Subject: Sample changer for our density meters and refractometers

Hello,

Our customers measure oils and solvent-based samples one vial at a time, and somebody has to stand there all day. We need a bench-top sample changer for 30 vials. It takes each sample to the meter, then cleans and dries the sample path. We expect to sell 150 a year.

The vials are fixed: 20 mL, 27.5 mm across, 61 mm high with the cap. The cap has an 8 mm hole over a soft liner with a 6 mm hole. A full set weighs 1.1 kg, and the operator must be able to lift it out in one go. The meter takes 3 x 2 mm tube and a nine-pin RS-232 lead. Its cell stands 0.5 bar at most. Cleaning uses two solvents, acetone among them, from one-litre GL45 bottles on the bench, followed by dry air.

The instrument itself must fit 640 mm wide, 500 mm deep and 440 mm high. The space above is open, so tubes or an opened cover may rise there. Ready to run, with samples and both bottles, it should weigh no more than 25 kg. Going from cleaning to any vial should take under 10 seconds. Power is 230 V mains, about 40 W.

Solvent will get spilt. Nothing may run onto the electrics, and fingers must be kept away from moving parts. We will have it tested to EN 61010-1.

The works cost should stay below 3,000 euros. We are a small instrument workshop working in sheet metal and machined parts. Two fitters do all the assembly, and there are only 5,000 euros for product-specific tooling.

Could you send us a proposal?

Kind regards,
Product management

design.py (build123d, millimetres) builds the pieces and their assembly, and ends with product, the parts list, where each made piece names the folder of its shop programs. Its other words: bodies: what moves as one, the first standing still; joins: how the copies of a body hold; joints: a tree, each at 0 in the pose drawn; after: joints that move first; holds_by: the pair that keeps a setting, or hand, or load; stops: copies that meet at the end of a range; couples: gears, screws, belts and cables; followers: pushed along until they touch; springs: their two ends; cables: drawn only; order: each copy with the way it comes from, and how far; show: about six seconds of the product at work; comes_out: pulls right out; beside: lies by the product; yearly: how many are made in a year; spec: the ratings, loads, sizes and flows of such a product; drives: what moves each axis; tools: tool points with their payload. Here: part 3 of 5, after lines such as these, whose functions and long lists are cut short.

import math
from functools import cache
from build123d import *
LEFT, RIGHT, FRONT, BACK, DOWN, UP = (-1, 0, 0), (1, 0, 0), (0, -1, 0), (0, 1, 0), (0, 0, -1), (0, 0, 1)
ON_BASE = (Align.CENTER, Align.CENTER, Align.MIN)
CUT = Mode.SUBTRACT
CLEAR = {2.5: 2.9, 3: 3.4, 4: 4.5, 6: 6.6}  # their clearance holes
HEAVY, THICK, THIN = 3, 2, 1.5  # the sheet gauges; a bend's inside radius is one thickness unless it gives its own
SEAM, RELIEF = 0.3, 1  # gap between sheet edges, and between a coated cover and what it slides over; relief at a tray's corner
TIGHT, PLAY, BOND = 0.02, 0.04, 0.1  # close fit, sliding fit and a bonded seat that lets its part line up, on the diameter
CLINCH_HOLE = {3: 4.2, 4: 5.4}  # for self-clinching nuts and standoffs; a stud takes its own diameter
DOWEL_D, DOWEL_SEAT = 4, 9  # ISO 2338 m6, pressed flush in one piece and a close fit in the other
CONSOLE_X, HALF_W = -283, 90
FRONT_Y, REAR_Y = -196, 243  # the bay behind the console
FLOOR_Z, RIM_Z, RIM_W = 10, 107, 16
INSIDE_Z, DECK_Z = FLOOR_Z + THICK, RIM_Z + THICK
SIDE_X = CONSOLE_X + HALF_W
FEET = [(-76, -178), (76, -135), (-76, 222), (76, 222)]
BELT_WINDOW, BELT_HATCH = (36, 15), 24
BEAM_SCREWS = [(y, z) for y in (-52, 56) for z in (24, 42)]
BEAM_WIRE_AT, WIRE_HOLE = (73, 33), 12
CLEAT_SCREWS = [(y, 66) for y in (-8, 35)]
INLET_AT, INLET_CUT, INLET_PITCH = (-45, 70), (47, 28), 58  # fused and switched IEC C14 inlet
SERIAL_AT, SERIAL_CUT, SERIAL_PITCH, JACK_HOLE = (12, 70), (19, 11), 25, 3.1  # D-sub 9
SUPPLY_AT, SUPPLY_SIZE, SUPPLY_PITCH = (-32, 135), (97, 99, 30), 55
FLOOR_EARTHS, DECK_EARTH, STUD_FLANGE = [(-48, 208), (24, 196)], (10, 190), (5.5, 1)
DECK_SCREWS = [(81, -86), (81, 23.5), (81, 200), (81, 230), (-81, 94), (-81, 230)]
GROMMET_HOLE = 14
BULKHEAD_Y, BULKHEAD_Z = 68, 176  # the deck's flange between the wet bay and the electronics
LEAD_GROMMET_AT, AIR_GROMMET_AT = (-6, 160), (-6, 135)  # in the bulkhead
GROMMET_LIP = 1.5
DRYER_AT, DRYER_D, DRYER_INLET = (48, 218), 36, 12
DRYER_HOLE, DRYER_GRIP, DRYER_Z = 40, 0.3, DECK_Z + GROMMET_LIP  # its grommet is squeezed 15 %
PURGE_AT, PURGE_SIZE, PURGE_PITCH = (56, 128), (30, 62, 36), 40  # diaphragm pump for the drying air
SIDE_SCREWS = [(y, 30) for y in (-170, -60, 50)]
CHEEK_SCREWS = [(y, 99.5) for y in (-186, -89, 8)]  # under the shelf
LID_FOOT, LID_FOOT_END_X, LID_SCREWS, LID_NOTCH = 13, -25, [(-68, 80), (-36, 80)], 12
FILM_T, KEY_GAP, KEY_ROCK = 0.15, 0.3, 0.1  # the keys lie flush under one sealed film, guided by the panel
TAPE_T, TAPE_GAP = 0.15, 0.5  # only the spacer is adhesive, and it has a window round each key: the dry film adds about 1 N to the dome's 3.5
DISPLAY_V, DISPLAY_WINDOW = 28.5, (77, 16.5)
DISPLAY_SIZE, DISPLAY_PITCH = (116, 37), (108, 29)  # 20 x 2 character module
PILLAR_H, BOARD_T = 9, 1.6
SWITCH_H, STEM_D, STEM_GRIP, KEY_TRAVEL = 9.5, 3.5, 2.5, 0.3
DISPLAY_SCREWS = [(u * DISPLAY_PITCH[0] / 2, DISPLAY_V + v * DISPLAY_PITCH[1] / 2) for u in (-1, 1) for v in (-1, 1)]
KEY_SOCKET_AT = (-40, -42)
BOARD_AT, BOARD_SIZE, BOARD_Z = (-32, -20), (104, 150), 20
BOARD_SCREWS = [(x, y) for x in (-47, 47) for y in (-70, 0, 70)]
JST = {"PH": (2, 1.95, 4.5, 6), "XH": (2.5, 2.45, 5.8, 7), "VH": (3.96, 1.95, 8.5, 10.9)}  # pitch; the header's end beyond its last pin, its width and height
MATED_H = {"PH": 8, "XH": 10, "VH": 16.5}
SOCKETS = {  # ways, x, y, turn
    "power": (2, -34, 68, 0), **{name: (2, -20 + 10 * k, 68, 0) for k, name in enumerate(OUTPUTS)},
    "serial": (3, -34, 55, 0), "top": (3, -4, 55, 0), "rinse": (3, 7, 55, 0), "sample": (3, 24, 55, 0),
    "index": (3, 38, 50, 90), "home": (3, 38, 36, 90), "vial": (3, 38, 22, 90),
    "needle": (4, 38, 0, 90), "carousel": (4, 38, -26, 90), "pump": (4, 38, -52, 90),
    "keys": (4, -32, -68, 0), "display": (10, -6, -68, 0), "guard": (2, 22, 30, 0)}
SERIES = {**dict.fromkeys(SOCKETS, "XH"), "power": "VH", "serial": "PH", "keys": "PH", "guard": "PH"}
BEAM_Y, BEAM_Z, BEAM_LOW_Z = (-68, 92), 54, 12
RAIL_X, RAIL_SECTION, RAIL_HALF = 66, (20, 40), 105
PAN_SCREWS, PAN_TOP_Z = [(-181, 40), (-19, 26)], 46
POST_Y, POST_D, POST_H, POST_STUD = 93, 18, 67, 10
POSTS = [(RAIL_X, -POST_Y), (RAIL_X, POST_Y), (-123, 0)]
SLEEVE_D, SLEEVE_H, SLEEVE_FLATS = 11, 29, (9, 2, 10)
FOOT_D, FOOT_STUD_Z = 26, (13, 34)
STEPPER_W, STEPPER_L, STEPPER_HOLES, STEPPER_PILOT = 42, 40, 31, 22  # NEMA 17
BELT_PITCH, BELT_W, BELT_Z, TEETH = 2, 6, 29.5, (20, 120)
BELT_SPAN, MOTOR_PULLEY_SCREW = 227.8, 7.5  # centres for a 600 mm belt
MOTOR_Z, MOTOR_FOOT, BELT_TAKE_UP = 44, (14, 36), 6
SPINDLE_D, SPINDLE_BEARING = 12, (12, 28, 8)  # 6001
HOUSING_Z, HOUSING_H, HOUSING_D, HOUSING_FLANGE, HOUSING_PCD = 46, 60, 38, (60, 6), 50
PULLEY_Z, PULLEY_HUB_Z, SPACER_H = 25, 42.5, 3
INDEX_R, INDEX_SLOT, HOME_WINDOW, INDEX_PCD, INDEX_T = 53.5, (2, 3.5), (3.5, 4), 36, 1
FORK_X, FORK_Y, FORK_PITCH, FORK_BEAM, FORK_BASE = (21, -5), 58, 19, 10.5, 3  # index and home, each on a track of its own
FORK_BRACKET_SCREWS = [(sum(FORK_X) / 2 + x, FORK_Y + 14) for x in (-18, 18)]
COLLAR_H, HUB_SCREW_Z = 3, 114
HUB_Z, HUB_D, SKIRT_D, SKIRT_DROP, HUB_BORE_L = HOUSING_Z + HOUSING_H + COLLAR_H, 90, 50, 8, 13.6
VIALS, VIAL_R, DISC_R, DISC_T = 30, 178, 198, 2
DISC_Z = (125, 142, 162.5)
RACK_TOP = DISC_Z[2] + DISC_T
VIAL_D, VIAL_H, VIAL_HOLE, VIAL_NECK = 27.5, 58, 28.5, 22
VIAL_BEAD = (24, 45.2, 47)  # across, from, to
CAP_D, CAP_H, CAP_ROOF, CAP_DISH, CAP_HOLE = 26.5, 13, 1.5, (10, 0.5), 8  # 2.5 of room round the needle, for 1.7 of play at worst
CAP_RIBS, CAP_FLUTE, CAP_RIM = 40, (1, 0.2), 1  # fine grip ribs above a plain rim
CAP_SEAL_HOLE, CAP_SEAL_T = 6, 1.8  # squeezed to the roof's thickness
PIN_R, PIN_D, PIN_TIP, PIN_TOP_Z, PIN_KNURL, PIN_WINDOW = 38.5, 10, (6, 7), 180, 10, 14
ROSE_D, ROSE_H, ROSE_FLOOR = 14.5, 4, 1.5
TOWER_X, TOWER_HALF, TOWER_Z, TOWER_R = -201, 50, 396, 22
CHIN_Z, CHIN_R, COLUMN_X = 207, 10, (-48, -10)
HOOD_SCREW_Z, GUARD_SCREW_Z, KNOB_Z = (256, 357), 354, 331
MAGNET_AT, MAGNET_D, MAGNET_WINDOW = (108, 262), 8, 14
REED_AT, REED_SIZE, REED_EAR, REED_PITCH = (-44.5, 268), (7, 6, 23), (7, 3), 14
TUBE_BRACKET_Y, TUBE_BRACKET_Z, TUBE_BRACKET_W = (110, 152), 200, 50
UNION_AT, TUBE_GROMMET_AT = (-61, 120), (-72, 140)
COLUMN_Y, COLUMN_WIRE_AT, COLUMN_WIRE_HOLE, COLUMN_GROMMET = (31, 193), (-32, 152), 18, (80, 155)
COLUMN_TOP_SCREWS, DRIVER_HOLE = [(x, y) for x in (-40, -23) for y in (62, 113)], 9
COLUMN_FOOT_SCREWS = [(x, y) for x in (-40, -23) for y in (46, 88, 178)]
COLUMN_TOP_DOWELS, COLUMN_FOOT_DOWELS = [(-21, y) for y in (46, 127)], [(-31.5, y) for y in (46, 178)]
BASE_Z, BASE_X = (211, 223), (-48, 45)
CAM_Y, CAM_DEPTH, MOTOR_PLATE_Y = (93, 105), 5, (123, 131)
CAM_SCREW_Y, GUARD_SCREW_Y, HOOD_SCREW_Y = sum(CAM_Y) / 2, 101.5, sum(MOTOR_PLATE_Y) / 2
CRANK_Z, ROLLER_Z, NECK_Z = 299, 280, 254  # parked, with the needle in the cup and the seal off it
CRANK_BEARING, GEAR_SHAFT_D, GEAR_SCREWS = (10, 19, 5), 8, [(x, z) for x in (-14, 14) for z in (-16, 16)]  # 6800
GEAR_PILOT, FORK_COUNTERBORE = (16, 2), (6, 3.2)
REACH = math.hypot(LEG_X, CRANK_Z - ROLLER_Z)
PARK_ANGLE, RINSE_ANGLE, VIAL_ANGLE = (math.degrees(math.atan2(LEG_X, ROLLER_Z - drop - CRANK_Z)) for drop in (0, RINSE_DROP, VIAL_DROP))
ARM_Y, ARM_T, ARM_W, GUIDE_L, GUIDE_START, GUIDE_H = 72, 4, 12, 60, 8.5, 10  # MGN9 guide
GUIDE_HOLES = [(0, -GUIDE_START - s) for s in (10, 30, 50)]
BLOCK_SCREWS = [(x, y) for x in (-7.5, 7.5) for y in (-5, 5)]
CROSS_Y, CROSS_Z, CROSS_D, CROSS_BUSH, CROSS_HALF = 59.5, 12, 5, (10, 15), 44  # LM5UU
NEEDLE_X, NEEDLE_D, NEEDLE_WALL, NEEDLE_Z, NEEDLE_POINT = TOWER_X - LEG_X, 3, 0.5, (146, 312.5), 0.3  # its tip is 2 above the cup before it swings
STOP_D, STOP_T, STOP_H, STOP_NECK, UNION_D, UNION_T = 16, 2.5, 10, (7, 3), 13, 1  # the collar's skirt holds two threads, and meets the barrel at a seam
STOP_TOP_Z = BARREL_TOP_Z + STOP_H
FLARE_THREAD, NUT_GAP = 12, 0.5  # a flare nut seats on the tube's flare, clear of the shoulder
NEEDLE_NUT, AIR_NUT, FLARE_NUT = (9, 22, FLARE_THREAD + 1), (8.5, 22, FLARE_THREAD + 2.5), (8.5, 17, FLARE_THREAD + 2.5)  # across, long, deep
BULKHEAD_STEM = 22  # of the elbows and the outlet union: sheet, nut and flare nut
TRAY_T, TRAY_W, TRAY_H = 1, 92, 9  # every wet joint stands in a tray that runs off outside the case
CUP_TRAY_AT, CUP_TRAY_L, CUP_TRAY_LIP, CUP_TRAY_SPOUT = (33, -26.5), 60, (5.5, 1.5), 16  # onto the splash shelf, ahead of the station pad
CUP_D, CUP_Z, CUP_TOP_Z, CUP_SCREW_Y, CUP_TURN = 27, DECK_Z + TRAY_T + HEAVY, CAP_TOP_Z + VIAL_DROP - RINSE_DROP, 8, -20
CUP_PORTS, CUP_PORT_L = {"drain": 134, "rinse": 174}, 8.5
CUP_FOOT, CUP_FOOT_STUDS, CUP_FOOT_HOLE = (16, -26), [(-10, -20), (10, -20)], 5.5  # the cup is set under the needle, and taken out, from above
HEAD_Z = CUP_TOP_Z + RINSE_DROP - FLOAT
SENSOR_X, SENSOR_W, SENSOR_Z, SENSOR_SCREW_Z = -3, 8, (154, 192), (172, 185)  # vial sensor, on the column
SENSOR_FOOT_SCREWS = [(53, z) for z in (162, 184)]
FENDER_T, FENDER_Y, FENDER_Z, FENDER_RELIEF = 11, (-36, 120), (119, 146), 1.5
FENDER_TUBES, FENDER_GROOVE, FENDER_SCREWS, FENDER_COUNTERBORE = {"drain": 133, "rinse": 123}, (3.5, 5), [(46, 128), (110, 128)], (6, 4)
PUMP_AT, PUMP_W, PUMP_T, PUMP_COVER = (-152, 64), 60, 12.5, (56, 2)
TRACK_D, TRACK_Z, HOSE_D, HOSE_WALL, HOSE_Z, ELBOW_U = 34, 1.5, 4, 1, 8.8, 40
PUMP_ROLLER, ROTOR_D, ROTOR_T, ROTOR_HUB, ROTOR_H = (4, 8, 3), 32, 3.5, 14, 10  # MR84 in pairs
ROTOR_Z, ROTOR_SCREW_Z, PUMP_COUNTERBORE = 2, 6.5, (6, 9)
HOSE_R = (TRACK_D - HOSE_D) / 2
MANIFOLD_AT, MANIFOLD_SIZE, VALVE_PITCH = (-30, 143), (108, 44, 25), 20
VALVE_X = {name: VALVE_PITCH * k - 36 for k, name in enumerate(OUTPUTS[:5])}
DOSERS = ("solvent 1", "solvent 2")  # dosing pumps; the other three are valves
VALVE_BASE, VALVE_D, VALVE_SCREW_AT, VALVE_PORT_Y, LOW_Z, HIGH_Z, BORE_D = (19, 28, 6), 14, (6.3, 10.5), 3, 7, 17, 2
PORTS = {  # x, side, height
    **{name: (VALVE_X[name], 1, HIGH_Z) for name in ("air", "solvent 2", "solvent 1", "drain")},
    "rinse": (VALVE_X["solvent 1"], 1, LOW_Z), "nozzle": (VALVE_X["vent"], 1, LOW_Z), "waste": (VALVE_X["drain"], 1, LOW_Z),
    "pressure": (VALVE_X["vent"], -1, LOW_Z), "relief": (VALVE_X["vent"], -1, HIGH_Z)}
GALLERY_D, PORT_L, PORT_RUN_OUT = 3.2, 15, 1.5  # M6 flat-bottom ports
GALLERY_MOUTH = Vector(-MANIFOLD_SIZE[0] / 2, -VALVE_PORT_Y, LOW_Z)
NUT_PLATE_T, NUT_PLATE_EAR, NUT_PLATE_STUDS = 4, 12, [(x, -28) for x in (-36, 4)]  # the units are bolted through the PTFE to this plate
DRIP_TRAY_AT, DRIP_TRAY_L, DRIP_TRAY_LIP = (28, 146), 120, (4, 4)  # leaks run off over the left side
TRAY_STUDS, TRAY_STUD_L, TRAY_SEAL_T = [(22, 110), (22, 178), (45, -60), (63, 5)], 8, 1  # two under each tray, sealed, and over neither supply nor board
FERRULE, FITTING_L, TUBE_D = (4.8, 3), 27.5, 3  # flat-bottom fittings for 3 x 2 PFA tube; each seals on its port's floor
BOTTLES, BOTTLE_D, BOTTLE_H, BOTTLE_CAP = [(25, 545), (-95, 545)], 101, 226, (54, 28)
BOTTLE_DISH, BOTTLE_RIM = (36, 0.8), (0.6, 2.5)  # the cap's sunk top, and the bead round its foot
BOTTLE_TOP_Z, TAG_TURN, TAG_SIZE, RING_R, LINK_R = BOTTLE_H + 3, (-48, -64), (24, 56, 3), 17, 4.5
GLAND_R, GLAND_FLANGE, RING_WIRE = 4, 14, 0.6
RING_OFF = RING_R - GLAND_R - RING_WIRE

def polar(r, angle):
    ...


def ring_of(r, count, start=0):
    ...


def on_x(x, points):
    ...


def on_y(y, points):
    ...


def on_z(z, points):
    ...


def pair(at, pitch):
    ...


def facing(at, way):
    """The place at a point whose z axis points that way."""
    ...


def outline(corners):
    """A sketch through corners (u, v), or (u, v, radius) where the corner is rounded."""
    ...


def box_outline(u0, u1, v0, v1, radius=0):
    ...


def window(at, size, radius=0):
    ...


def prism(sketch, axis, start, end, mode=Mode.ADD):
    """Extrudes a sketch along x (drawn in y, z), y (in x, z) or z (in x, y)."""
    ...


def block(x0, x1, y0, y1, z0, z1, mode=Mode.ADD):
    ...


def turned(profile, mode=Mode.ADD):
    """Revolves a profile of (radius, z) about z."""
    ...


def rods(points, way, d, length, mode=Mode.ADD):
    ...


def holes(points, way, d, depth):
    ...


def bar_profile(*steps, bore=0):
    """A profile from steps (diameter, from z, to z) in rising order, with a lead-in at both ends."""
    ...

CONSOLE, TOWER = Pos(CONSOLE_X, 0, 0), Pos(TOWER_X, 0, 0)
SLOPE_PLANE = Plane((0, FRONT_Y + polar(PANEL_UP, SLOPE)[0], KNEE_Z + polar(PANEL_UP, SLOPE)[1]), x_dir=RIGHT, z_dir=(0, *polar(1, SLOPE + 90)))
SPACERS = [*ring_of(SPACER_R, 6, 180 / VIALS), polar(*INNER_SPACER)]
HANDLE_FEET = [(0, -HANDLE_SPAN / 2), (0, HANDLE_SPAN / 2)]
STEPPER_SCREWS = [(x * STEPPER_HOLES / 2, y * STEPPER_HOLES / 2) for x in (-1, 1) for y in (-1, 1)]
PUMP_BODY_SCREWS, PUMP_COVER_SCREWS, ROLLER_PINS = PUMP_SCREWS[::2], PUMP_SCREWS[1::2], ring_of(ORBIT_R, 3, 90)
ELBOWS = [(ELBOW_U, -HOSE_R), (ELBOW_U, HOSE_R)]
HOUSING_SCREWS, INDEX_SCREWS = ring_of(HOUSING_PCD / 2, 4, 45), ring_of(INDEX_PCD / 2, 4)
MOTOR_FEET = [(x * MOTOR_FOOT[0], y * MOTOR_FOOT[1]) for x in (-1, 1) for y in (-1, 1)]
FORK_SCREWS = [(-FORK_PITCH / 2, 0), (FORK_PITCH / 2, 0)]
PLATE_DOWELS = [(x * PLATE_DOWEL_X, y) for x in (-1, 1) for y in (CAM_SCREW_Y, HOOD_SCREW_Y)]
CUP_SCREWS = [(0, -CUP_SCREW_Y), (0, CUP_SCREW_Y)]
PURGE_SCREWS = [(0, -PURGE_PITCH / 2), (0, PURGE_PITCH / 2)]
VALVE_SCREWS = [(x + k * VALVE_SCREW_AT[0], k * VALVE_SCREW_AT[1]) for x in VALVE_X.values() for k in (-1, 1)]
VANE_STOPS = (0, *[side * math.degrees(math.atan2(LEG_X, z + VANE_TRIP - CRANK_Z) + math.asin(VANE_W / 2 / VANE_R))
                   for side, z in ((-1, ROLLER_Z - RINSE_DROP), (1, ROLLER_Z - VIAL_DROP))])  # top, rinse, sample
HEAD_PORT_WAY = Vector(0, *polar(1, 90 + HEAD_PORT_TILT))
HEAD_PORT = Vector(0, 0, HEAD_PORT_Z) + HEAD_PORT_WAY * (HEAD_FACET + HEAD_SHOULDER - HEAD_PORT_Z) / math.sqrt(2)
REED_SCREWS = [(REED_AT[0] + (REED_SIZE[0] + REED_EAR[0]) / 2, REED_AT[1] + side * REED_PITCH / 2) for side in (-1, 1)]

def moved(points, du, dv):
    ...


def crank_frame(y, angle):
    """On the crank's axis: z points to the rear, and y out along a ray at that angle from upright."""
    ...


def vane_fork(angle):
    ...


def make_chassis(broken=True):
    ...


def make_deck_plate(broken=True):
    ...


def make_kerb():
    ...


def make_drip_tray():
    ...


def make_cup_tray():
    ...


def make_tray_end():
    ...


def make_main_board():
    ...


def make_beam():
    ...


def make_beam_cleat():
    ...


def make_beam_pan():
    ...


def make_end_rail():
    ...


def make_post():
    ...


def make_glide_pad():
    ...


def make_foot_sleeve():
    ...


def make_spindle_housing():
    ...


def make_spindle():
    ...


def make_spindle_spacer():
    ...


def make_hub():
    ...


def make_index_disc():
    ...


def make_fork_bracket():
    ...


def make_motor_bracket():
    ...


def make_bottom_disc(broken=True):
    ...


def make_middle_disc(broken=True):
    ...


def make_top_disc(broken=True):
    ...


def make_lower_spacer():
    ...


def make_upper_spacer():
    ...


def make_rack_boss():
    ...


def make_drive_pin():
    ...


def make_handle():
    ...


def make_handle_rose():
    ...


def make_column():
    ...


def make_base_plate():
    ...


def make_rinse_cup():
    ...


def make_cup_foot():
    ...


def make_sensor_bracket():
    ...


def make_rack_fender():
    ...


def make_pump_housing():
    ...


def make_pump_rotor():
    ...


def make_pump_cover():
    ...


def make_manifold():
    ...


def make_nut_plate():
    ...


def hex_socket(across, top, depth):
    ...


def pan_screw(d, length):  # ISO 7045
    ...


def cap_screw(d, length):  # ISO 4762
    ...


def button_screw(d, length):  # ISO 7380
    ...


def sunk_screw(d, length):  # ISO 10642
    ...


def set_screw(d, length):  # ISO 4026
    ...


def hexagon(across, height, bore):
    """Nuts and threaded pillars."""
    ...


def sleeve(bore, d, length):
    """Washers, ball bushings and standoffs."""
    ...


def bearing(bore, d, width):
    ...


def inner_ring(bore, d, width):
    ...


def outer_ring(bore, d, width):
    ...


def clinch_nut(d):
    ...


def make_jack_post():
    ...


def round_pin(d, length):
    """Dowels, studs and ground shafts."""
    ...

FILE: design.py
@cache
def make_rubber_foot():
    with BuildPart() as foot:
        turned([(4.5, 0), (7.5, 0, 1.5), (8.5, FLOOR_Z), (CLEAR[4] / 2, FLOOR_Z), (CLEAR[4] / 2, 6), (4.5, 6)])
    return foot.part


@cache
def make_levelling_foot():
    with BuildPart() as foot:
        turned([(0, 0), (FOOT_D / 2, 0, 1), (FOOT_D / 2, 5, 3), (4.5, 7.5, 1.5), (4.5, FOOT_STUD_Z[0]), (3, FOOT_STUD_Z[0]), (3, FOOT_STUD_Z[1]), (0, FOOT_STUD_Z[1])])
    return foot.part


@cache
def grommet(hole, sheet=THICK, closed=False, grip=0):
    r, bore, lip = hole / 2, 0 if closed else hole / 2 - 2 - grip, GROMMET_LIP
    with BuildPart() as ring:
        turned([(bore, -sheet - lip), (r - 0.4, -sheet - lip), (r + 0.8, -sheet), (r, -sheet), (r, 0), (r + 1, 0), (r + 1, lip, 1), (bore, lip)])
    return ring.part


def stepper_stack(axis, at, start, end):
    half, corner = STEPPER_W / 2, STEPPER_W / 2 - 4
    corners = [(half, corner), (corner, half), (-corner, half), (-half, corner)]
    prism(outline(moved(corners + [(-u, -v) for u, v in corners], *at)), axis, start, end)


@cache
def make_stepper():
    with BuildPart() as motor:
        stepper_stack("z", (0, 0), -STEPPER_L, 0)
        rods([(0, 0, 0)], UP, STEPPER_PILOT, 2)
        block(-8, 8, STEPPER_W / 2, STEPPER_W / 2 + 6, -STEPPER_L, 9 - STEPPER_L)  # keyed socket
        holes([(0, 0, 2)], DOWN, 5.06, 8)
        holes([(0, 0, -6)], DOWN, 22.4, 26)
        holes([(0, 0, -32)], DOWN, 5.06, 6)
        holes(on_z(0, STEPPER_SCREWS), DOWN, 3, 5.5)
    return motor.part


def stepper_rotor(length, flat):
    with BuildPart() as rotor:
        turned(bar_profile((5, -37.9, -31.9), (22, -31.9, -6.1), (5, -6.1, length)))
        block(-3, 3, -3, -2, flat, length, CUT)
    return rotor.part


def pulley_radius(teeth):
    return teeth * BELT_PITCH / math.tau - 0.254

def pulley(teeth, bore, hub, hub_end):
    """A flanged 2 mm pitch pulley about its belt's middle plane."""
    r, half = pulley_radius(teeth), BELT_W / 2 + 0.5
    with BuildSketch() as toothed:
        Circle(r)
        with PolarLocations(r - 0.1, teeth):
            Circle(0.6, mode=CUT)
    extrude(toothed.sketch, amount=half, both=True)
    rods([(0, 0, -half - 1), (0, 0, half)], UP, 2 * r + 3.5, 1)
    rods([(0, 0, half + 1)], UP, hub, hub_end - half - 1)
    holes([(0, 0, -half - 1)], UP, bore, hub_end + half + 1)


def make_motor_pulley():
    with BuildPart() as wheel:
        pulley(TEETH[0], 5, 16, 11.5)
        holes([(0, -8, MOTOR_PULLEY_SCREW)], BACK, 3, 7)
    return wheel.part


def make_spindle_pulley():
    with BuildPart() as wheel:
        pulley(TEETH[1], SPINDLE_D, 26, PULLEY_HUB_Z - BELT_Z)
        holes([(0, -13, PULLEY_HUB_Z - 4 - BELT_Z)], BACK, 4, 9)
        holes(on_z(PULLEY_Z - BELT_Z, INDEX_SCREWS), UP, 3, 9)
    return wheel.part


def make_belt():
    small, large = (pulley_radius(teeth) for teeth in TEETH)
    wrap = 90 + math.degrees(math.asin((large - small) / BELT_SPAN))
    with BuildPart() as belt:
        with BuildSketch():
            for extra, mode in ((0.6, Mode.ADD), (0, CUT)):
                (a, b), (c, d) = polar(large + extra, wrap), polar(small + extra, wrap)
                with BuildLine():
                    ThreePointArc((a, -b), (large + extra, 0), (a, b))
                    Line((a, b), (c - BELT_SPAN, d))
                    ThreePointArc((c - BELT_SPAN, d), (-BELT_SPAN - small - extra, 0), (c - BELT_SPAN, -d))
                    Line((c - BELT_SPAN, -d), (a, -b))
                make_face(mode=mode)
        extrude(amount=BELT_W / 2, both=True)
    return belt.part


def make_gearmotor():
    with BuildPart() as motor:
        prism(box_outline(-36, 24, -24, 24, 5), "z", 0, STEPPER_W)
        stepper_stack("y", (-12, STEPPER_W / 2), 24, 24 + STEPPER_L)
        block(9, 15, 15 + STEPPER_L, 24 + STEPPER_L, 13, 29)  # keyed socket
        rods([(0, 0, 0)], DOWN, *GEAR_PILOT)
        holes([(0, 0, 6)], DOWN, 14.06, 6 + GEAR_PILOT[1])
        holes([(0, 0, 6)], UP, 30.4, 10)
        holes([(0, 0, 16)], UP, 14.06, 14)
        holes(on_z(0, GEAR_SCREWS), UP, CLEAR[4], STEPPER_W)
    return motor.part


def make_gearmotor_output():
    with BuildPart() as output:
        turned(bar_profile((14, 0.5, 6.1), (30, 6.1, 15.9), (14, 15.9, 29.9)))
        with BuildSketch():
            Circle(GEAR_SHAFT_D / 2)
            with Locations((0, -GEAR_SHAFT_D / 2)):
                Rectangle(GEAR_SHAFT_D, 2 - TIGHT, mode=CUT)
        extrude(amount=22, mode=CUT)
    return output.part


def make_guide_rail():
    with BuildPart() as rail:
        block(-4.5, 4.5, -GUIDE_START - GUIDE_L, -GUIDE_START, 0, 6.5)
        for x in (-4.5, 3.7):
            block(x, x + 0.8, -GUIDE_START - GUIDE_L, -GUIDE_START, 3.5, 5, CUT)
        holes(on_z(0, GUIDE_HOLES), UP, 3.5, 6.5)
        holes(on_z(6.5, GUIDE_HOLES), DOWN, 6, 3.5)
    return rail.part


def make_guide_block():
    with BuildPart() as runner:
        block(-10, 10, -14.5, 14.5, 2, GUIDE_H)
        block(-4.53, 4.53, -14.5, 14.5, 2, 6.53, CUT)
        for x in (-4.53, 3.73):
            block(x, x + 0.8, -14.5, 14.5, 3.53, 4.97)
        holes(on_z(GUIDE_H, BLOCK_SCREWS), DOWN, 3, 3)
    return runner.part


@cache
def make_photo_fork():
    with BuildPart() as fork:
        prism(window((0, 0), (25.4, 6.4), 2), "z", 0, FORK_BASE)
        block(-3, 3, -6.7, 6.7, 0, FORK_BEAM + 2)
        block(-3, 3, -2.5, 2.5, 3.5, FORK_BEAM + 2, CUT)
        holes(on_z(0, FORK_SCREWS), UP, 3, FORK_BASE)
    return fork.part


def make_vial_sensor():
    with BuildPart() as sensor:
        prism(box_outline(-SENSOR_W / 2, SENSOR_W / 2, SENSOR_Z[1] - 27, SENSOR_Z[1] - 1, 1.5), "y", 0, 11)
        holes([(0, 0, z) for z in SENSOR_SCREW_Z], BACK, 3, 8)
        holes([(SENSOR_W / 2, 5, z) for z in (177, 181)], LEFT, 3, 0.5)
    return sensor.part


def make_guard_switch():
    (w, t, length), (x, z) = REED_SIZE, REED_AT
    with BuildPart() as switch:
        prism(window(REED_AT, (w, length)), "y", 0, t)
        prism(box_outline(x, x + w / 2 + REED_EAR[0], z - length / 2, z + length / 2, 2), "y", 0, REED_EAR[1])
        holes(on_y(0, REED_SCREWS), BACK, 3.2, REED_EAR[1])
    return switch.part


@cache
def manifold_unit(height):
    """A solenoid valve or dosing pump, with two face-sealed ports."""
    (u, v), base = VALVE_SCREW_AT, VALVE_BASE[2]
    with BuildPart() as unit:
        prism(window((0, 0), VALVE_BASE, 3), "z", 0, base)
        turned(bar_profile((VALVE_D - 1, base, base + 3), (VALVE_D, base + 3, height)))
        holes([(-u, -v, 0), (u, v, 0)], UP, 3.2, base)
        holes([(0, y, 0) for y in (-VALVE_PORT_Y, VALVE_PORT_Y)], UP, BORE_D, 4)
        block(-1, 1, -VALVE_PORT_Y, VALVE_PORT_Y, 2.5, 4, CUT)
    return unit.part


def make_relief_valve():
    with BuildPart() as valve:
        turned(bar_profile((FERRULE[0], 0, FERRULE[1]), (6, FERRULE[1], PORT_L + NUT_GAP), (9, PORT_L + NUT_GAP, FITTING_L)))
        holes([(0, 0, 0)], UP, BORE_D, PORT_L)
        holes([(0, 0, FITTING_L)], DOWN, BORE_D, 4)
    return valve.part


def make_intake_filter():
    with BuildPart() as intake:
        fluted_nut(10, 0, 20)
        holes([(0, 0, 0)], UP, 6, FLARE_THREAD)
        holes([(0, 0, 20)], DOWN, 7, 1)  # the frit's face
    return intake.part


def make_purge_pump():
    w, length, h = PURGE_SIZE
    with BuildPart() as pump:
        block(-w / 2, w / 2, -length / 2, length / 2, 0, 6)
        block(-w / 2, w / 2, -length / 2, 22 - length / 2, 6, h)
        rods([(0, 22 - length / 2, h / 2)], BACK, w - 4, length - 22)
        rods([(x, 11 - length / 2, h) for x in (-7, 7)], UP, 6, 6)  # filtered inlet and push-in outlet
        holes([(x, 11 - length / 2, h) for x in (-7, 7)], UP, TUBE_D + 0.1, 6)
        holes(on_z(0, PURGE_SCREWS), UP, 3, 5)
    return pump.part


def fluted_nut(d, low, high):
    turned(bar_profile((d, low, high)))
    holes(on_z(low + 4, ring_of(d / 2 + 0.3, 10)), UP, 1.2, high - low)


@cache
def make_tube_fitting():
    with BuildPart() as fitting:
        fluted_nut(8.5, PORT_L + NUT_GAP, FITTING_L)
        rods([(0, 0, FERRULE[1])], UP, 6, PORT_L + NUT_GAP - FERRULE[1])
        rods([(0, 0, 0)], UP, *FERRULE)
        holes([(0, 0, 0)], UP, BORE_D, FITTING_L)
        holes([(0, 0, PORT_L)], UP, TUBE_D + 0.1, FITTING_L)
    return fitting.part


@cache
def make_port_plug():
    with BuildPart() as plug:
        turned(bar_profile((FERRULE[0], 0, FERRULE[1]), (6, FERRULE[1], PORT_L)))
        hex_socket(3, PORT_L, 4)
    return plug.part


@cache
def flare_nut(d, length, depth):
    with BuildPart() as nut:
        fluted_nut(d, 0, length)
        holes([(0, 0, 0)], UP, 6, depth)
        holes([(0, 0, 0)], UP, TUBE_D + 0.1, length)
    return nut.part


def o_ring(bore, cord):
    with BuildPart() as seal:
        Torus((bore + cord) / 2, cord / 2)
    return seal.part


def make_outlet_union():
    with BuildPart() as union:
        fluted_nut(9, 0, 9)
        rods([(0, 0, 0)], DOWN, 6, BULKHEAD_STEM)
        holes([(0, 0, 9)], DOWN, BORE_D, 9 + BULKHEAD_STEM)
        holes([(0, 0, 9)], DOWN, TUBE_D + 0.1, 8)  # its ferrule grips the tube here
    return union.part


def make_pump_hose():
    with BuildPart() as hose:
        with BuildLine() as path:
            Line((ELBOW_U - 4, HOSE_R), (0, HOSE_R))
            ThreePointArc((0, HOSE_R), (-HOSE_R, 0), (0, -HOSE_R))
            Line((0, -HOSE_R), (ELBOW_U - 4, -HOSE_R))
        with BuildSketch(Plane((ELBOW_U - 4, HOSE_R, 0), z_dir=LEFT)):
            Circle(HOSE_D / 2)
            Circle(HOSE_D / 2 - HOSE_WALL, mode=CUT)
        sweep(path=path.wire())
    return hose.part


@cache
def make_pump_elbow():
    with BuildPart() as elbow:
        prism(window((0, 0), (8, 8), 1), "z", 0, HOSE_Z + 3.5)
        rods([(0, 0, 0)], DOWN, 6, BULKHEAD_STEM)
        rods([(0, 0, HOSE_Z)], LEFT, 2.2, 9)
        with Locations(facing((-6, 0, HOSE_Z), LEFT)):
            Cone(1.4, 1.1, 3, align=ON_BASE)  # barb
        holes([(0.7, 0, HOSE_Z)], LEFT, 1.5, 10)
        holes([(0, 0, HOSE_Z + 1)], DOWN, BORE_D, HOSE_Z + 1 + BULKHEAD_STEM)
    return elbow.part


def make_dryer():
    with BuildPart() as dryer:
        turned([(0, -85), (DRYER_D / 2, -85, 3), (DRYER_D / 2, 0), (DRYER_D / 2 + 3, 0), (DRYER_D / 2 + 3, 12, 2), (4, 12), (4, 20), (0, 20)])
        holes([(0, 0, 20)], DOWN, TUBE_D + 0.1, 20)
        holes([(DRYER_INLET, 0, 12)], DOWN, TUBE_D + 0.1, 12)
    return dryer.part


def make_supply():
    w, d, h = SUPPLY_SIZE
    with BuildPart() as supply:
        Box(w, d, h, align=ON_BASE)
        block(-w / 2, w / 2, d / 2 - 14, d / 2, 16, h, CUT)  # terminal strip
        for k in range(5):
            block(10 * k - 24, 10 * k - 16, d / 2 - 12, d / 2, 12, 16, CUT)
        for k in range(-4, 5):
            block(9 * k - 2, 9 * k + 2, 8 - d / 2, d / 2 - 22, h - 1, h, CUT)  # vents
        holes(on_z(0, pair((0, 0), SUPPLY_PITCH)), UP, 3, 4)
    return supply.part


def make_inlet():
    with BuildPart() as inlet:
        prism(window((0, 0), (INLET_PITCH + 10, INLET_CUT[1] + 4), 4), "z", 0, 1.6)
        prism(window((0, 0), [s - 0.4 for s in INLET_CUT], 1), "z", -28, 0)
        prism(outline([(-21, -8), (3, -8), (3, 4), (-1, 8), (-17, 8), (-21, 4)]), "z", -15, 1.6, CUT)
        for u, v in ((-16, -2), (-2, -2), (-9, 2)):
            block(u - 1, u + 1, v - 2, v + 2, -15, -2)
        prism(window((14, 0), (11, 18), 1), "z", 1.6, 4)  # two-pole rocker
        holes(on_z(0, pair((0, 0), INLET_PITCH)), UP, 3.2, 1.6)
    return inlet.part


def make_serial_port():
    with BuildPart() as port:
        prism(window((0, 0), (31, 12.5), 1), "z", 0, 1)
        prism(window((0, 0), [s - 0.4 for s in SERIAL_CUT], 1), "z", -9, 0)
        prism(outline([(-7.6, -4, 2), (7.6, -4, 2), (9, 4, 2), (-9, 4, 2)]), "z", 1, 4)
        holes([(1.385 * k, 1.42 * (-1) ** k, 4) for k in range(-4, 5)], DOWN, 1, 4)
        holes(on_z(0, pair((0, 0), SERIAL_PITCH)), UP, 3.2, 1)
    return port.part


@cache
def make_earth_stud():
    with BuildPart() as stud:
        add(round_pin(4, 6))
        rods([(0, 0, 0)], DOWN, *STUD_FLANGE)
    return stud.part


@cache
def make_earth_lug():
    with BuildPart() as lug:
        rods([(0, 0, 0)], UP, 8, 0.8)
        block(0, 8, -1.5, 1.5, 0, 0.8)
        block(8, 14, -1.5, 1.5, 0, 3)
        holes([(0, 0, 0)], UP, 4.3, 0.8)
    return lug.part


@cache
def connector(series, ways):
    """A keyed JST header with its plug in it."""
    pitch, end, width, height = JST[series]
    half, inner = (ways - 1) * pitch / 2 + end, width / 2 - 0.9
    with BuildPart() as plug:
        block(-half, half, -width / 2, width / 2, 0, height)
        block(0.8 - half, half - 0.8, -inner, inner, height, MATED_H[series])
        block(-0.6, 0.6, -width / 2, -inner, 2, height, CUT)
    return plug.part


@cache
def make_key_switch():
    with BuildPart() as switch:
        Box(6, 6, 3.6, align=ON_BASE)
        holes([(0, 0, 1.5)], UP, STEM_D + 0.06, 2.1)
    return switch.part


@cache
def make_key_stem():
    with BuildPart() as stem:
        turned(bar_profile((STEM_D, 1.5 + KEY_TRAVEL, SWITCH_H)))
    return stem.part


def make_display():
    with BuildPart() as display:
        prism(window((0, 0), DISPLAY_SIZE), "z", 0, BOARD_T)
        prism(window((0, 0), (97, 26.5), 1), "z", BOARD_T, BOARD_T + PILLAR_H - 0.3)
        block(-14, 14, -3, 3, -8, 0)  # keyed header
        holes(on_z(0, moved(DISPLAY_SCREWS, 0, -DISPLAY_V)), UP, 3.2, BOARD_T)
    return display.part


def make_guard_magnet():
    with BuildPart() as magnet:
        rods([(0, 0, 0)], UP, MAGNET_D, THICK)
    return magnet.part


def make_guard_knob():
    with BuildPart() as knob:
        turned([(0, -10), (2, -10), (2, 0), (6, 0, 0.6), (6, 14, 1.2), (0, 14)])
    return knob.part


@cache
def make_vial():
    r, neck, (bead, low, high) = VIAL_D / 2, VIAL_NECK / 2, VIAL_BEAD
    with BuildPart() as vial:
        turned([(0, 0), (r, 0, 2), (r, 42, 4), (neck, 45), (neck, low), (bead / 2, low, 0.8), (bead / 2, high, 0.8), (neck, high), (neck, VIAL_H), (8, VIAL_H), (8, 45), (r - 1.2, 40.5), (r - 1.2, 1.5), (0, 1.5)])
    return vial.part


@cache
def make_vial_cap():
    r, neck = CAP_D / 2, VIAL_NECK / 2
    with BuildPart() as cap:
        turned([(neck, -CAP_H), (r, -CAP_H), (r, 0, 1.5), (CAP_DISH[0] / 2, 0), (CAP_HOLE / 2, -CAP_DISH[1]), (CAP_HOLE / 2, -CAP_ROOF), (neck, -CAP_ROOF)])
        with Locations((0, 0, CAP_RIM - CAP_H)), PolarLocations(r, CAP_RIBS):
            Box(2 * CAP_FLUTE[1], CAP_FLUTE[0], CAP_H, align=ON_BASE, mode=CUT)
    return cap.part


@cache
def make_sample():
    with BuildPart() as liquid:
        rods([(0, 0, 1.5)], UP, VIAL_D - 2.5, 27)
        holes([(0, 0, 3)], UP, NEEDLE_D + 1, 27)  # what the needle displaces
    return liquid.part


@cache
def make_bottle():
    r = BOTTLE_D / 2
    with BuildPart() as bottle:
        turned([(0, 0), (r, 0, 10), (r, 152, 36), (22, 176, 12), (22, 188), (29.5, 189.5, 4), (29.5, 197.5, 4), (22.5, 199), (22.5, BOTTLE_H), (17, BOTTLE_H),
                (17, 175, 14), (r - 3, 150, 33), (r - 3, 4, 7), (0, 4)])
    return bottle.part


@cache
def make_bottle_cap():
    r, high, (bead, band) = BOTTLE_CAP[0] / 2, BOTTLE_CAP[1], BOTTLE_RIM
    with BuildPart() as cap:
        turned([(22.5, -high), (r + bead, -high), (r + bead, band - high), (r, band - high), (r, 0, 2.5), (3, 0), (3, -3), (22.5, -3)])
        holes([(0, 0, 0)], DOWN, *BOTTLE_DISH)
        holes(on_z(4 - high, ring_of(r + 3.2, 14)), UP, 8.4, high)
    return cap.part


@cache
def make_bottle_gland():
    flange, seat = GLAND_FLANGE / 2, -BOTTLE_DISH[1]
    with BuildPart() as gland:
        turned([(1.6, -6), (2.8, -6), (3.5, -3), (3, -3), (3, seat), (flange, seat), (flange, 0), (GLAND_R, 0), (GLAND_R, 2.5, 0.5), (3, 2.5), (3, 9), (1.6, 9)])
    return gland.part


@cache
def wire_ring(radius):
    with BuildPart() as ring:
        Torus(radius, RING_WIRE)
    return ring.part


@cache
def make_tag():
    w, h, t = TAG_SIZE
    with BuildPart() as tag:
        with BuildSketch():
            with BuildLine():
                ThreePointArc((-9, -3), (-w / 2, -h / 2), (-8, 7 - h))
                ThreePointArc((-8, 7 - h), (0, 1 - h), (8, 7 - h))
                ThreePointArc((8, 7 - h), (w / 2, -h / 2), (9, -3))
                Line((9, -3), (-9, -3))
            make_face()
            with Locations((0, -1)):
                SlotOverall(9, 7, rotation=90)
        extrude(amount=t / 2, both=True)
        prism(window((0, -h / 2), (w - 8, h - 22), 3), "z", t / 2 - 0.6, t / 2, CUT)
        holes([(0, 0, t), (0, 5 - h, t)], DOWN, 3.6, 2 * t)
    return tag.part


# ---------------------------------------------------------------- places

PANEL = CONSOLE * SLOPE_PLANE.location * Pos(0, 0, -THIN - FILM_T - TAPE_T)
PANEL_BOARDS = PANEL * Pos(0, 0, -THICK - PILLAR_H - BOARD_T)
MAIN_BOARD = CONSOLE * Pos(*BOARD_AT, BOARD_Z)
SUPPLY = CONSOLE * Pos(*SUPPLY_AT, INSIDE_Z)
EARTHS = [*[CONSOLE * Pos(*at, INSIDE_Z + STUD_FLANGE[1]) for at in FLOOR_EARTHS], CONSOLE * Pos(*DECK_EARTH, RIM_Z - STUD_FLANGE[1]) * Rot(180, 0, 0)]
INLET, SERIAL = (CONSOLE * Plane((x, REAR_Y, z), x_dir=LEFT, z_dir=BACK).location for x, z in (INLET_AT, SERIAL_AT))
MOTOR = Plane((-BELT_SPAN, 0, MOTOR_Z), x_dir=FRONT, z_dir=DOWN).location
PUMP = Plane((SIDE_X, *PUMP_AT), x_dir=BACK, z_dir=RIGHT).location
PUMP_MOTOR = PUMP * Pos(0, 0, -THICK) * Rot(0, 0, 45)
ROTOR = PUMP * Rot(0, 0, 90)
PURGE = CONSOLE * Pos(*PURGE_AT, INSIDE_Z)
TRAYS = [CONSOLE * Pos(*DRIP_TRAY_AT, DECK_Z) * Rot(0, 0, 180), CONSOLE * Pos(*CUP_TRAY_AT, DECK_Z)]
MANIFOLD = CONSOLE * Pos(*MANIFOLD_AT, DECK_Z + TRAY_T + NUT_PLATE_T)
UNITS = {name: MANIFOLD * Pos(x, 0, MANIFOLD_SIZE[2]) for name, x in VALVE_X.items()}
CRANK = TOWER * crank_frame(0, -PARK_ANGLE)
ARM = CRANK * Pos(0, REACH, 0)
GEARMOTOR = TOWER * crank_frame(MOTOR_PLATE_Y[1], 0)
LIFT = TOWER * Pos(0, 0, ROLLER_Z)
CARRIAGE = Pos(NEEDLE_X, CROSS_Y, ROLLER_Z)
NOZZLE = Pos(NEEDLE_X, 0, 0)
HEAD = NOZZLE * Pos(0, 0, HEAD_Z)
AIR_PORT = HEAD * facing(HEAD_PORT, HEAD_PORT_WAY)
NEEDLE_PORT = NOZZLE * Pos(0, 0, STOP_TOP_Z + UNION_T)
CUP = NOZZLE * Rot(0, 0, CUP_TURN)
CUP_FITTINGS = {name: CUP * facing((0, CUP_PORT_L - CUP_D / 2, z), FRONT) for name, z in CUP_PORTS.items()}
OUTLET = TOWER * Pos(*UNION_AT, TUBE_BRACKET_Z)
FLARE_NUTS = [at * Pos(0, 0, FLARE_NUT[2] - BULKHEAD_STEM) * Rot(180, 0, 0) for at in (PUMP * Pos(*ELBOWS[1]), OUTLET)]
GUARD_PIVOTS = [TOWER * facing((side * TOWER_HALF, GUARD_SCREW_Y, GUARD_SCREW_Z), (side, 0, 0)) for side in (-1, 1)]
GUARD_CLAMP = TOWER * facing((TOWER_HALF, GUARD_SCREW_Y, KNOB_Z), RIGHT)
GUARD_SWITCH = TOWER * Pos(0, CAM_Y[1], 0)
VIAL_SENSOR = TOWER * Pos(SENSOR_X, COLUMN_Y[0] + THIN, 0)
FORKS = [*[Plane((x, FORK_Y, PULLEY_Z - INDEX_T / 2), x_dir=RIGHT, z_dir=FRONT).location for x in FORK_X], *[TOWER * vane_fork(angle) for angle in VANE_STOPS]]
SOCKET_PLACES = {name: MAIN_BOARD * Pos(x, y, BOARD_T) * Rot(0, 0, turn) for name, (_, x, y, turn) in SOCKETS.items()}
KEY_SOCKET = PANEL_BOARDS * Pos(*KEY_SOCKET_AT) * Rot(0, 180, 0)
PORT_PLACES = {name: MANIFOLD * facing((x, side * (MANIFOLD_SIZE[1] / 2 - PORT_L), z), (0, side, 0)) for name, (x, side, z) in PORTS.items()}
VIAL_PLACES = [Pos(*at, DISC_Z[0] + DISC_T) for at in ring_of(VIAL_R, VIALS, 180)]
TAG_RINGS = [Pos(*at, BOTTLE_TOP_Z + RING_WIRE) * Rot(0, 0, turn) for at, turn in zip(BOTTLES, TAG_TURN)]
TAG_LINKS = [at * Pos(RING_OFF + RING_R, 0, 0) * Rot(0, 10, 0) * Pos(LINK_R - 1.25, 0, 0) for at in TAG_RINGS]


def seats(frame, points, way):
    """Places for screws whose heads face that way."""
    return [frame * facing(p, way) for p in points]


def sockets_of(series, ways):
    return [SOCKET_PLACES[name] for name, socket in SOCKETS.items() if (SERIES[name], socket[0]) == (series, ways)]


HERE = Location()
CLINCH_NUTS = [*seats(CONSOLE, on_z(INSIDE_Z, FEET), UP), *seats(HERE, on_x(SIDE_X - THICK, BEAM_SCREWS), LEFT), *seats(Pos(-BELT_SPAN, 0, 0), on_z(INSIDE_Z + THICK, MOTOR_FEET), UP),
               *seats(TOWER, on_z(DECK_Z + HEAVY, COLUMN_FOOT_SCREWS), UP)]
SMALL_CLINCH_NUTS = [*seats(CONSOLE, on_z(RIM_Z - THICK, DECK_SCREWS), DOWN), *seats(CONSOLE, on_x(HALF_W - THICK, CHEEK_SCREWS + CLEAT_SCREWS), LEFT),
                     *seats(CONSOLE, on_x(THICK - HALF_W, SIDE_SCREWS), RIGHT), *seats(CONSOLE, on_y(REAR_Y - THICK, pair(INLET_AT, INLET_PITCH)), FRONT),
                     *seats(CONSOLE, on_z(RIM_Z, LID_SCREWS), DOWN),
                     *seats(HERE, on_y(BEAM_Y[0] + THICK + SEAM + THIN, PAN_SCREWS), BACK), *seats(HERE, on_y(BEAM_Y[1] - THICK - SEAM - THIN, PAN_SCREWS), FRONT)]
TRAY_STUD_PLACES = [*seats(CONSOLE, on_z(DECK_Z, TRAY_STUDS), DOWN), *seats(MANIFOLD, on_z(-NUT_PLATE_T, NUT_PLATE_STUDS), UP), *seats(CUP, on_z(CUP_Z - HEAVY, CUP_FOOT_STUDS), UP)]
TRAY_NUT_PLACES = [*seats(CONSOLE, on_z(RIM_Z - TRAY_SEAL_T, TRAY_STUDS), DOWN), *seats(MANIFOLD, on_z(0, NUT_PLATE_STUDS), UP), *seats(CUP, on_z(CUP_Z + 0.8, CUP_FOOT_STUDS), UP)]
GROMMETS = [*seats(CONSOLE, on_y(BULKHEAD_Y + THICK, [LEAD_GROMMET_AT, AIR_GROMMET_AT]), BACK), TOWER * Pos(*TUBE_GROMMET_AT, TUBE_BRACKET_Z), *seats(HERE, on_x(SIDE_X, [BEAM_WIRE_AT]), RIGHT)]

if __name__ == "__main__":
    assembly = Compound(children=[
        CONSOLE * make_chassis(),  # Chassis-1
        *[at * clinch_nut(4) for at in CLINCH_NUTS],  # Clinch nut
        *[at * clinch_nut(3) for at in SMALL_CLINCH_NUTS],  # Small clinch nut
        facing((-BELT_SPAN, 0, FLOOR_Z), DOWN) * grommet(BELT_HATCH, closed=True),  # Hatch plug-1
        *[CONSOLE * Pos(*at) * make_rubber_foot() for at in FEET],  # Rubber foot
        *[at * pan_screw(4, 8) for at in seats(CONSOLE, on_z(6, FEET), DOWN)],  # Foot screw
        *[MAIN_BOARD * Pos(*at, FLOOR_Z - BOARD_Z) * sleeve(3, CLINCH_HOLE[3], BOARD_Z - FLOOR_Z) for at in BOARD_SCREWS],  # Board standoff
        MAIN_BOARD * make_main_board(),  # Main board-1
        *[at * pan_screw(3, 6) for at in seats(MAIN_BOARD, on_z(BOARD_T, BOARD_SCREWS), UP)],  # Board screw
        *[at * connector("XH", 2) for at in sockets_of("XH", 2)],  # Two-way connector
        *[at * connector("XH", 3) for at in sockets_of("XH", 3)],  # Three-way connector
        *[at * connector("XH", 4) for at in sockets_of("XH", 4)],  # Four-way connector
        *[at * connector("XH", 10) for at in sockets_of("XH", 10)],  # Ten-way connector
        *[at * connector("VH", 2) for at in sockets_of("VH", 2)],  # Power connector
        *[at * connector("PH", 2) for at in sockets_of("PH", 2)],  # Guard connector
        *[at * connector("PH", 3) for at in sockets_of("PH", 3)],  # Serial connector
        *[at * connector("PH", 4) for at in sockets_of("PH", 4) + [KEY_SOCKET]],  # Keys connector
        SUPPLY * make_supply(),  # Power supply-1
        *[at * pan_screw(3, 5) for at in seats(SUPPLY, on_z(-THICK, pair((0, 0), SUPPLY_PITCH)), DOWN)],  # Supply screw
        PURGE * make_purge_pump(),  # Purge pump-1
        *[at * pan_screw(3, 6) for at in seats(PURGE, on_z(-THICK, PURGE_SCREWS), DOWN)],  # Purge screw
        INLET * make_inlet(),  # Mains inlet-1
        *[at * pan_screw(3, 6) for at in seats(INLET, on_z(1.6, pair((0, 0), INLET_PITCH)), UP)],  # Inlet screw
        SERIAL * make_serial_port(),  # Serial port-1
        *[SERIAL * Pos(*at, 1) * make_jack_post() for at in pair((0, 0), SERIAL_PITCH)],  # Jack post
        *[SERIAL * Pos(*at, -THICK - 2.4) * Rot(0, 0, 30) * hexagon(5.5, 2.4, 3) for at in pair((0, 0), SERIAL_PITCH)],  # Jack nut
        *[at * make_earth_stud() for at in EARTHS],  # Earth stud
        *[at * sleeve(4.3, 8, 0.5) for at in EARTHS],  # Earth washer
        *[at * Pos(0, 0, 0.5) * make_earth_lug() for at in EARTHS],  # Earth lug
        *[at * Pos(0, 0, 1.3) * hexagon(7, 3.2, 4) for at in EARTHS],  # Earth nut

        HERE * make_beam(),  # Beam-1
        Pos(RAIL_X, 0, BEAM_Z) * make_end_rail(),  # End rail-1
        *[at * cap_screw(4, 6) for at in seats(HERE, on_x(SIDE_X + THICK, BEAM_SCREWS), RIGHT)],  # Beam screw
        Pos(SIDE_X, 0, BEAM_Z) * make_beam_cleat(),  # Beam cleat-1
        *[at * pan_screw(3, 6) for at in seats(HERE, on_x(SIDE_X + THICK, CLEAT_SCREWS), RIGHT)],  # Cleat screw
        HERE * make_beam_pan(),  # Beam pan-1
        *[at * pan_screw(3, 6) for at in seats(HERE, on_y(BEAM_Y[0], PAN_SCREWS), FRONT) + seats(HERE, on_y(BEAM_Y[1], PAN_SCREWS), BACK)],  # Pan screw

        *[Pos(*at, BEAM_Z) * Rot(0, 0, 20) * make_post() for at in POSTS],  # Post
        *[Pos(*at, BEAM_Z + POST_H) * make_glide_pad() for at in POSTS],  # Glide pad
        Pos(*POSTS[2], BEAM_Z - THICK - 5.2) * hexagon(10, 5.2, 6),  # Post nut-1
        *[Pos(*at, BEAM_Z - THIN - SLEEVE_H) * Rot(0, 0, -25) * make_foot_sleeve() for at in POSTS[:2]],  # Foot sleeve
        *[Pos(*at, BEAM_Z - THIN - SLEEVE_H - 3) * hexagon(10, 3, 6) for at in POSTS[:2]],  # Lock nut
        *[Pos(*at) * make_levelling_foot() for at in POSTS[:2]],  # Levelling foot

        Pos(0, 0, HOUSING_Z) * make_spindle_housing(),  # Spindle housing-1
        *[at * button_screw(4, 8) for at in seats(HERE, on_z(BEAM_Z, HOUSING_SCREWS), UP)],  # Housing screw
        *[Pos(0, 0, HOUSING_Z + z) * outer_ring(*SPINDLE_BEARING) for z in (0, HOUSING_H - SPINDLE_BEARING[2])],  # Spindle bearing outer
        *[Pos(0, 0, HOUSING_Z + z) * inner_ring(*SPINDLE_BEARING) for z in (0, HOUSING_H - SPINDLE_BEARING[2])],  # Spindle bearing inner
        HERE * make_spindle(),  # Spindle-1
        Pos(0, 0, HOUSING_Z - SPACER_H) * make_spindle_spacer(),  # Spindle spacer-1
        Pos(0, 0, PULLEY_HUB_Z) * sleeve(12.5, 20, 0.5),  # Wave washer-1
        Pos(0, 0, BELT_Z) * make_spindle_pulley(),  # Spindle pulley-1
        facing((0, 1 - SPINDLE_D / 2 - 8, PULLEY_HUB_Z - 4), FRONT) * set_screw(4, 8),  # Pulley screw-1
        Pos(0, 0, PULLEY_Z - INDEX_T) * make_index_disc(),  # Index disc-1
        *[at * button_screw(3, 6) for at in seats(HERE, on_z(PULLEY_Z - INDEX_T, INDEX_SCREWS), DOWN)],  # Index screw
        Pos(0, 0, HUB_Z) * make_hub(),  # Hub-1
        facing((0, 1 - SPINDLE_D / 2 - 16, HUB_SCREW_Z), FRONT) * set_screw(5, 16),  # Hub screw-1
        HERE * make_fork_bracket(),  # Fork bracket-1
        *[at * pan_screw(3, 5) for at in seats(HERE, on_z(BEAM_Z, FORK_BRACKET_SCREWS), UP)],  # Fork bracket screw
        *[at * make_photo_fork() for at in FORKS],  # Photo fork
        *[at * pan_screw(3, 6) for fork in FORKS[:2] for at in seats(fork, on_z(-HEAVY, FORK_SCREWS), DOWN)],  # Index fork screw
        *[at * cap_screw(3, 8) for fork in FORKS[2:] for at in seats(fork, on_z(FORK_COUNTERBORE[1] + MOTOR_PLATE_Y[0] - MOTOR_PLATE_Y[1], FORK_SCREWS), DOWN)],  # Vane fork screw
        Pos(-BELT_SPAN, 0, 0) * make_motor_bracket(),  # Motor bracket-1
        *[at * button_screw(4, 6) for at in seats(Pos(-BELT_SPAN, 0, 0), on_z(FLOOR_Z, MOTOR_FEET), DOWN)],  # Motor foot screw
        MOTOR * make_stepper(),  # Carousel motor-1
        MOTOR * stepper_rotor(24, 8),  # Carousel rotor-1
        *[at * pan_screw(3, 6) for at in seats(MOTOR, on_z(THICK, STEPPER_SCREWS), UP)],  # Motor screw
        MOTOR * Pos(0, 0, MOTOR_Z - BELT_Z) * make_motor_pulley(),  # Motor pulley-1
        MOTOR * facing((0, -8, MOTOR_Z - BELT_Z + MOTOR_PULLEY_SCREW), FRONT) * set_screw(3, 6),  # Motor pulley screw-1
        Pos(0, 0, BELT_Z) * make_belt(),  # Belt-1

        Pos(0, 0, DISC_Z[0]) * make_bottom_disc(),  # Bottom disc-1
        Pos(0, 0, DISC_Z[1]) * make_middle_disc(),  # Middle disc-1
        Pos(0, 0, DISC_Z[2]) * make_top_disc(),  # Top disc-1
        *[Pos(*at, DISC_Z[0] + DISC_T) * make_lower_spacer() for at in SPACERS],  # Lower spacer
        *[Pos(*at, DISC_Z[1] + DISC_T) * make_upper_spacer() for at in SPACERS],  # Upper spacer
        *[at * round_pin(3, 8) for at in seats(HERE, on_z(RACK_TOP, SPACERS), DOWN)],  # Rack stud
        *[at * cap_screw(3, 25) for at in seats(HERE, on_z(DISC_Z[0], SPACERS), DOWN)],  # Rack screw
        Pos(0, 0, DISC_Z[0]) * make_rack_boss(),  # Rack boss-1
        Pos(PIN_R, 0, DISC_Z[0] + DISC_T) * make_drive_pin(),  # Drive pin-1
        Pos(0, 0, RACK_TOP + ROSE_FLOOR) * make_handle(),  # Handle-1
        *[Pos(*at, RACK_TOP) * make_handle_rose() for at in HANDLE_FEET],  # Handle rose
        *[at * pan_screw(4, 10) for at in seats(HERE, on_z(DISC_Z[2], HANDLE_FEET), DOWN)],  # Handle screw
        *[at * make_vial() for at in VIAL_PLACES],  # Vial
        *[at * make_sample() for at in VIAL_PLACES],  # Sample
        *[at * Pos(0, 0, VIAL_H + CAP_ROOF - CAP_SEAL_T) * sleeve(CAP_SEAL_HOLE, VIAL_NECK - 0.2, CAP_SEAL_T) for at in VIAL_PLACES],  # Cap seal
        *[at * Pos(0, 0, VIAL_H + 2 * CAP_ROOF) * make_vial_cap() for at in VIAL_PLACES],  # Vial cap

        PUMP_MOTOR * make_stepper(),  # Pump motor-1
        ROTOR * Pos(0, 0, -THICK) * stepper_rotor(14, 4),  # Pump motor rotor-1
        PUMP * make_pump_housing(),  # Pump housing-1
        *[at * cap_screw(3, 10) for at in seats(PUMP, on_z(PUMP_T - PUMP_COUNTERBORE[1], PUMP_BODY_SCREWS), UP)],  # Pump screw
        ROTOR * Pos(0, 0, ROTOR_Z) * make_pump_rotor(),  # Pump rotor-1
        ROTOR * facing((0, -ROTOR_HUB / 2, ROTOR_Z + ROTOR_SCREW_Z), FRONT) * set_screw(3, 5),  # Rotor screw-1
        *[ROTOR * Pos(*at, ROTOR_Z) * round_pin(PUMP_ROLLER[0], ROTOR_H) for at in ROLLER_PINS],  # Roller pin
        *[ROTOR * Pos(*at, z) * bearing(*PUMP_ROLLER) for z in (HOSE_Z - PUMP_ROLLER[2], HOSE_Z) for at in ROLLER_PINS],  # Pump roller
        PUMP * Pos(0, 0, HOSE_Z) * make_pump_hose(),  # Pump hose-1
        *[PUMP * Pos(*at) * make_pump_elbow() for at in ELBOWS],  # Pump elbow
        *[at * hexagon(10, 5.2, 6) for at in seats(PUMP, on_z(-THICK, ELBOWS), DOWN)],  # Elbow nut
        PUMP * facing((*ELBOWS[0], FLARE_THREAD - 1 - BULKHEAD_STEM), DOWN) * make_intake_filter(),  # Intake filter-1
        *[at * flare_nut(*FLARE_NUT) for at in FLARE_NUTS],  # Flare nut
        PUMP * Pos(0, 0, PUMP_T) * make_pump_cover(),  # Pump cover-1
        *[at * sleeve(3.2, 7, 0.5) for at in seats(PUMP, on_z(PUMP_T + PUMP_COVER[1], PUMP_COVER_SCREWS), UP)],  # Cover washer
        *[at * button_screw(3, 22) for at in seats(PUMP, on_z(PUMP_T + PUMP_COVER[1] + 0.5, PUMP_COVER_SCREWS), UP)],  # Cover screw

        CONSOLE * make_deck_plate(),  # Deck plate-1
        CONSOLE * make_kerb(),  # Kerb-1
        *[at * sleeve(3.2, 7, 0.5) for at in seats(CONSOLE, on_z(DECK_Z, DECK_SCREWS), UP)],  # Deck washer
        *[at * pan_screw(3, 8) for at in seats(CONSOLE, on_z(DECK_Z + 0.5, DECK_SCREWS), UP)],  # Deck screw
        *[at * grommet(GROMMET_HOLE) for at in GROMMETS],  # Grommet
        TOWER * Pos(*COLUMN_WIRE_AT, DECK_Z) * grommet(COLUMN_WIRE_HOLE),  # Deck grommet-1
        TOWER * Pos(*COLUMN_WIRE_AT, BASE_Z[0]) * grommet(COLUMN_WIRE_HOLE, HEAVY),  # Column grommet-1
        TOWER * facing((COLUMN_X[1], *COLUMN_GROMMET), RIGHT) * grommet(GROMMET_HOLE, HEAVY),  # Sensor grommet-1
        CONSOLE * Pos(*DRYER_AT, DECK_Z) * grommet(DRYER_HOLE, grip=DRYER_GRIP),  # Dryer grommet-1
        CONSOLE * Pos(*DRYER_AT, DRYER_Z) * make_dryer(),  # Dryer-1
        TRAYS[0] * make_drip_tray(),  # Drip tray-1
        TRAYS[1] * make_cup_tray(),  # Cup tray-1
        *[at * make_tray_end() for at in TRAYS],  # Tray end
        *[at * round_pin(4, TRAY_STUD_L) for at in TRAY_STUD_PLACES],  # Tray stud
        *[at * sleeve(4, 9, TRAY_SEAL_T) for at in seats(CONSOLE, on_z(RIM_Z, TRAY_STUDS), DOWN)],  # Tray washer
        *[at * hexagon(7, 3.2, 4) for at in TRAY_NUT_PLACES],  # Tray nut
        MANIFOLD * make_nut_plate(),  # Nut plate-1
        MANIFOLD * make_manifold(),  # Manifold-1
        MANIFOLD * facing(GALLERY_MOUTH, LEFT) * Pos(0, 0, -PORT_L) * make_port_plug(),  # Gallery plug-1
        *[at * manifold_unit(36) for name, at in UNITS.items() if name not in DOSERS],  # Valve
        *[UNITS[name] * manifold_unit(48) for name in DOSERS],  # Dosing pump
        *[at * sleeve(3.2, 7, 0.5) for at in seats(MANIFOLD, on_z(MANIFOLD_SIZE[2] + VALVE_BASE[2], VALVE_SCREWS), UP)],  # Valve washer
        *[at * cap_screw(3, 35) for at in seats(MANIFOLD, on_z(MANIFOLD_SIZE[2] + VALVE_BASE[2] + 0.5, VALVE_SCREWS), UP)],  # Valve screw
        *[at * make_tube_fitting() for at in [*[at for name, at in PORT_PLACES.items() if name != "relief"], *CUP_FITTINGS.values()]],  # Tube fitting
        PORT_PLACES["relief"] * make_relief_valve(),  # Relief valve-1
        CUP * Pos(0, 0, CUP_Z) * make_rinse_cup(),  # Rinse cup-1
        CUP * Pos(0, 0, CUP_Z - HEAVY) * make_cup_foot(),  # Cup foot-1
        *[at * sunk_screw(4, 10) for at in seats(CUP, on_z(CUP_Z - HEAVY, CUP_SCREWS), DOWN)],  # Cup screw
        *[at * sleeve(4.3, 9, 0.8) for at in seats(CUP, on_z(CUP_Z, CUP_FOOT_STUDS), UP)],  # Cup foot washer
        TOWER * make_rack_fender(),  # Rack fender-1
        *[at * cap_screw(3, 10) for at in seats(TOWER, on_x(COLUMN_X[1] + FENDER_T - FENDER_COUNTERBORE[1], FENDER_SCREWS), RIGHT)],  # Fender screw
        TOWER * make_sensor_bracket(),  # Sensor bracket-1
        *[at * pan_screw(3, 5) for at in seats(TOWER, on_x(COLUMN_X[1] + THIN, SENSOR_FOOT_SCREWS), RIGHT)],  # Sensor foot screw
        VIAL_SENSOR * make_vial_sensor(),  # Vial sensor-1
        *[at * pan_screw(3, 8) for at in seats(VIAL_SENSOR, [(0, -THIN, z) for z in SENSOR_SCREW_Z], FRONT)],  # Sensor screw

        TOWER * make_column(),  # Column-1
        *[at * round_pin(DOWEL_D, 6) for at in seats(TOWER, on_z(DECK_Z + HEAVY, COLUMN_FOOT_DOWELS), DOWN)],  # Foot dowel
        *[at * button_screw(4, 8) for at in seats(TOWER, on_z(RIM_Z, COLUMN_FOOT_SCREWS), DOWN)],  # Column foot screw
        *[at * button_screw(4, 10) for at in seats(TOWER, on_z(BASE_Z[0] - HEAVY, COLUMN_TOP_SCREWS), DOWN)],  # Column top screw
        TOWER * make_base_plate(),  # Base plate-1
        *[at * round_pin(DOWEL_D, 6) for at in seats(TOWER, on_z(BASE_Z[0] - HEAVY, COLUMN_TOP_DOWELS), UP)],  # Column dowel
        *[at * round_pin(DOWEL_D, 20) for at in seats(TOWER, on_z(BASE_Z[0], PLATE_DOWELS), UP)],  # Plate dowel
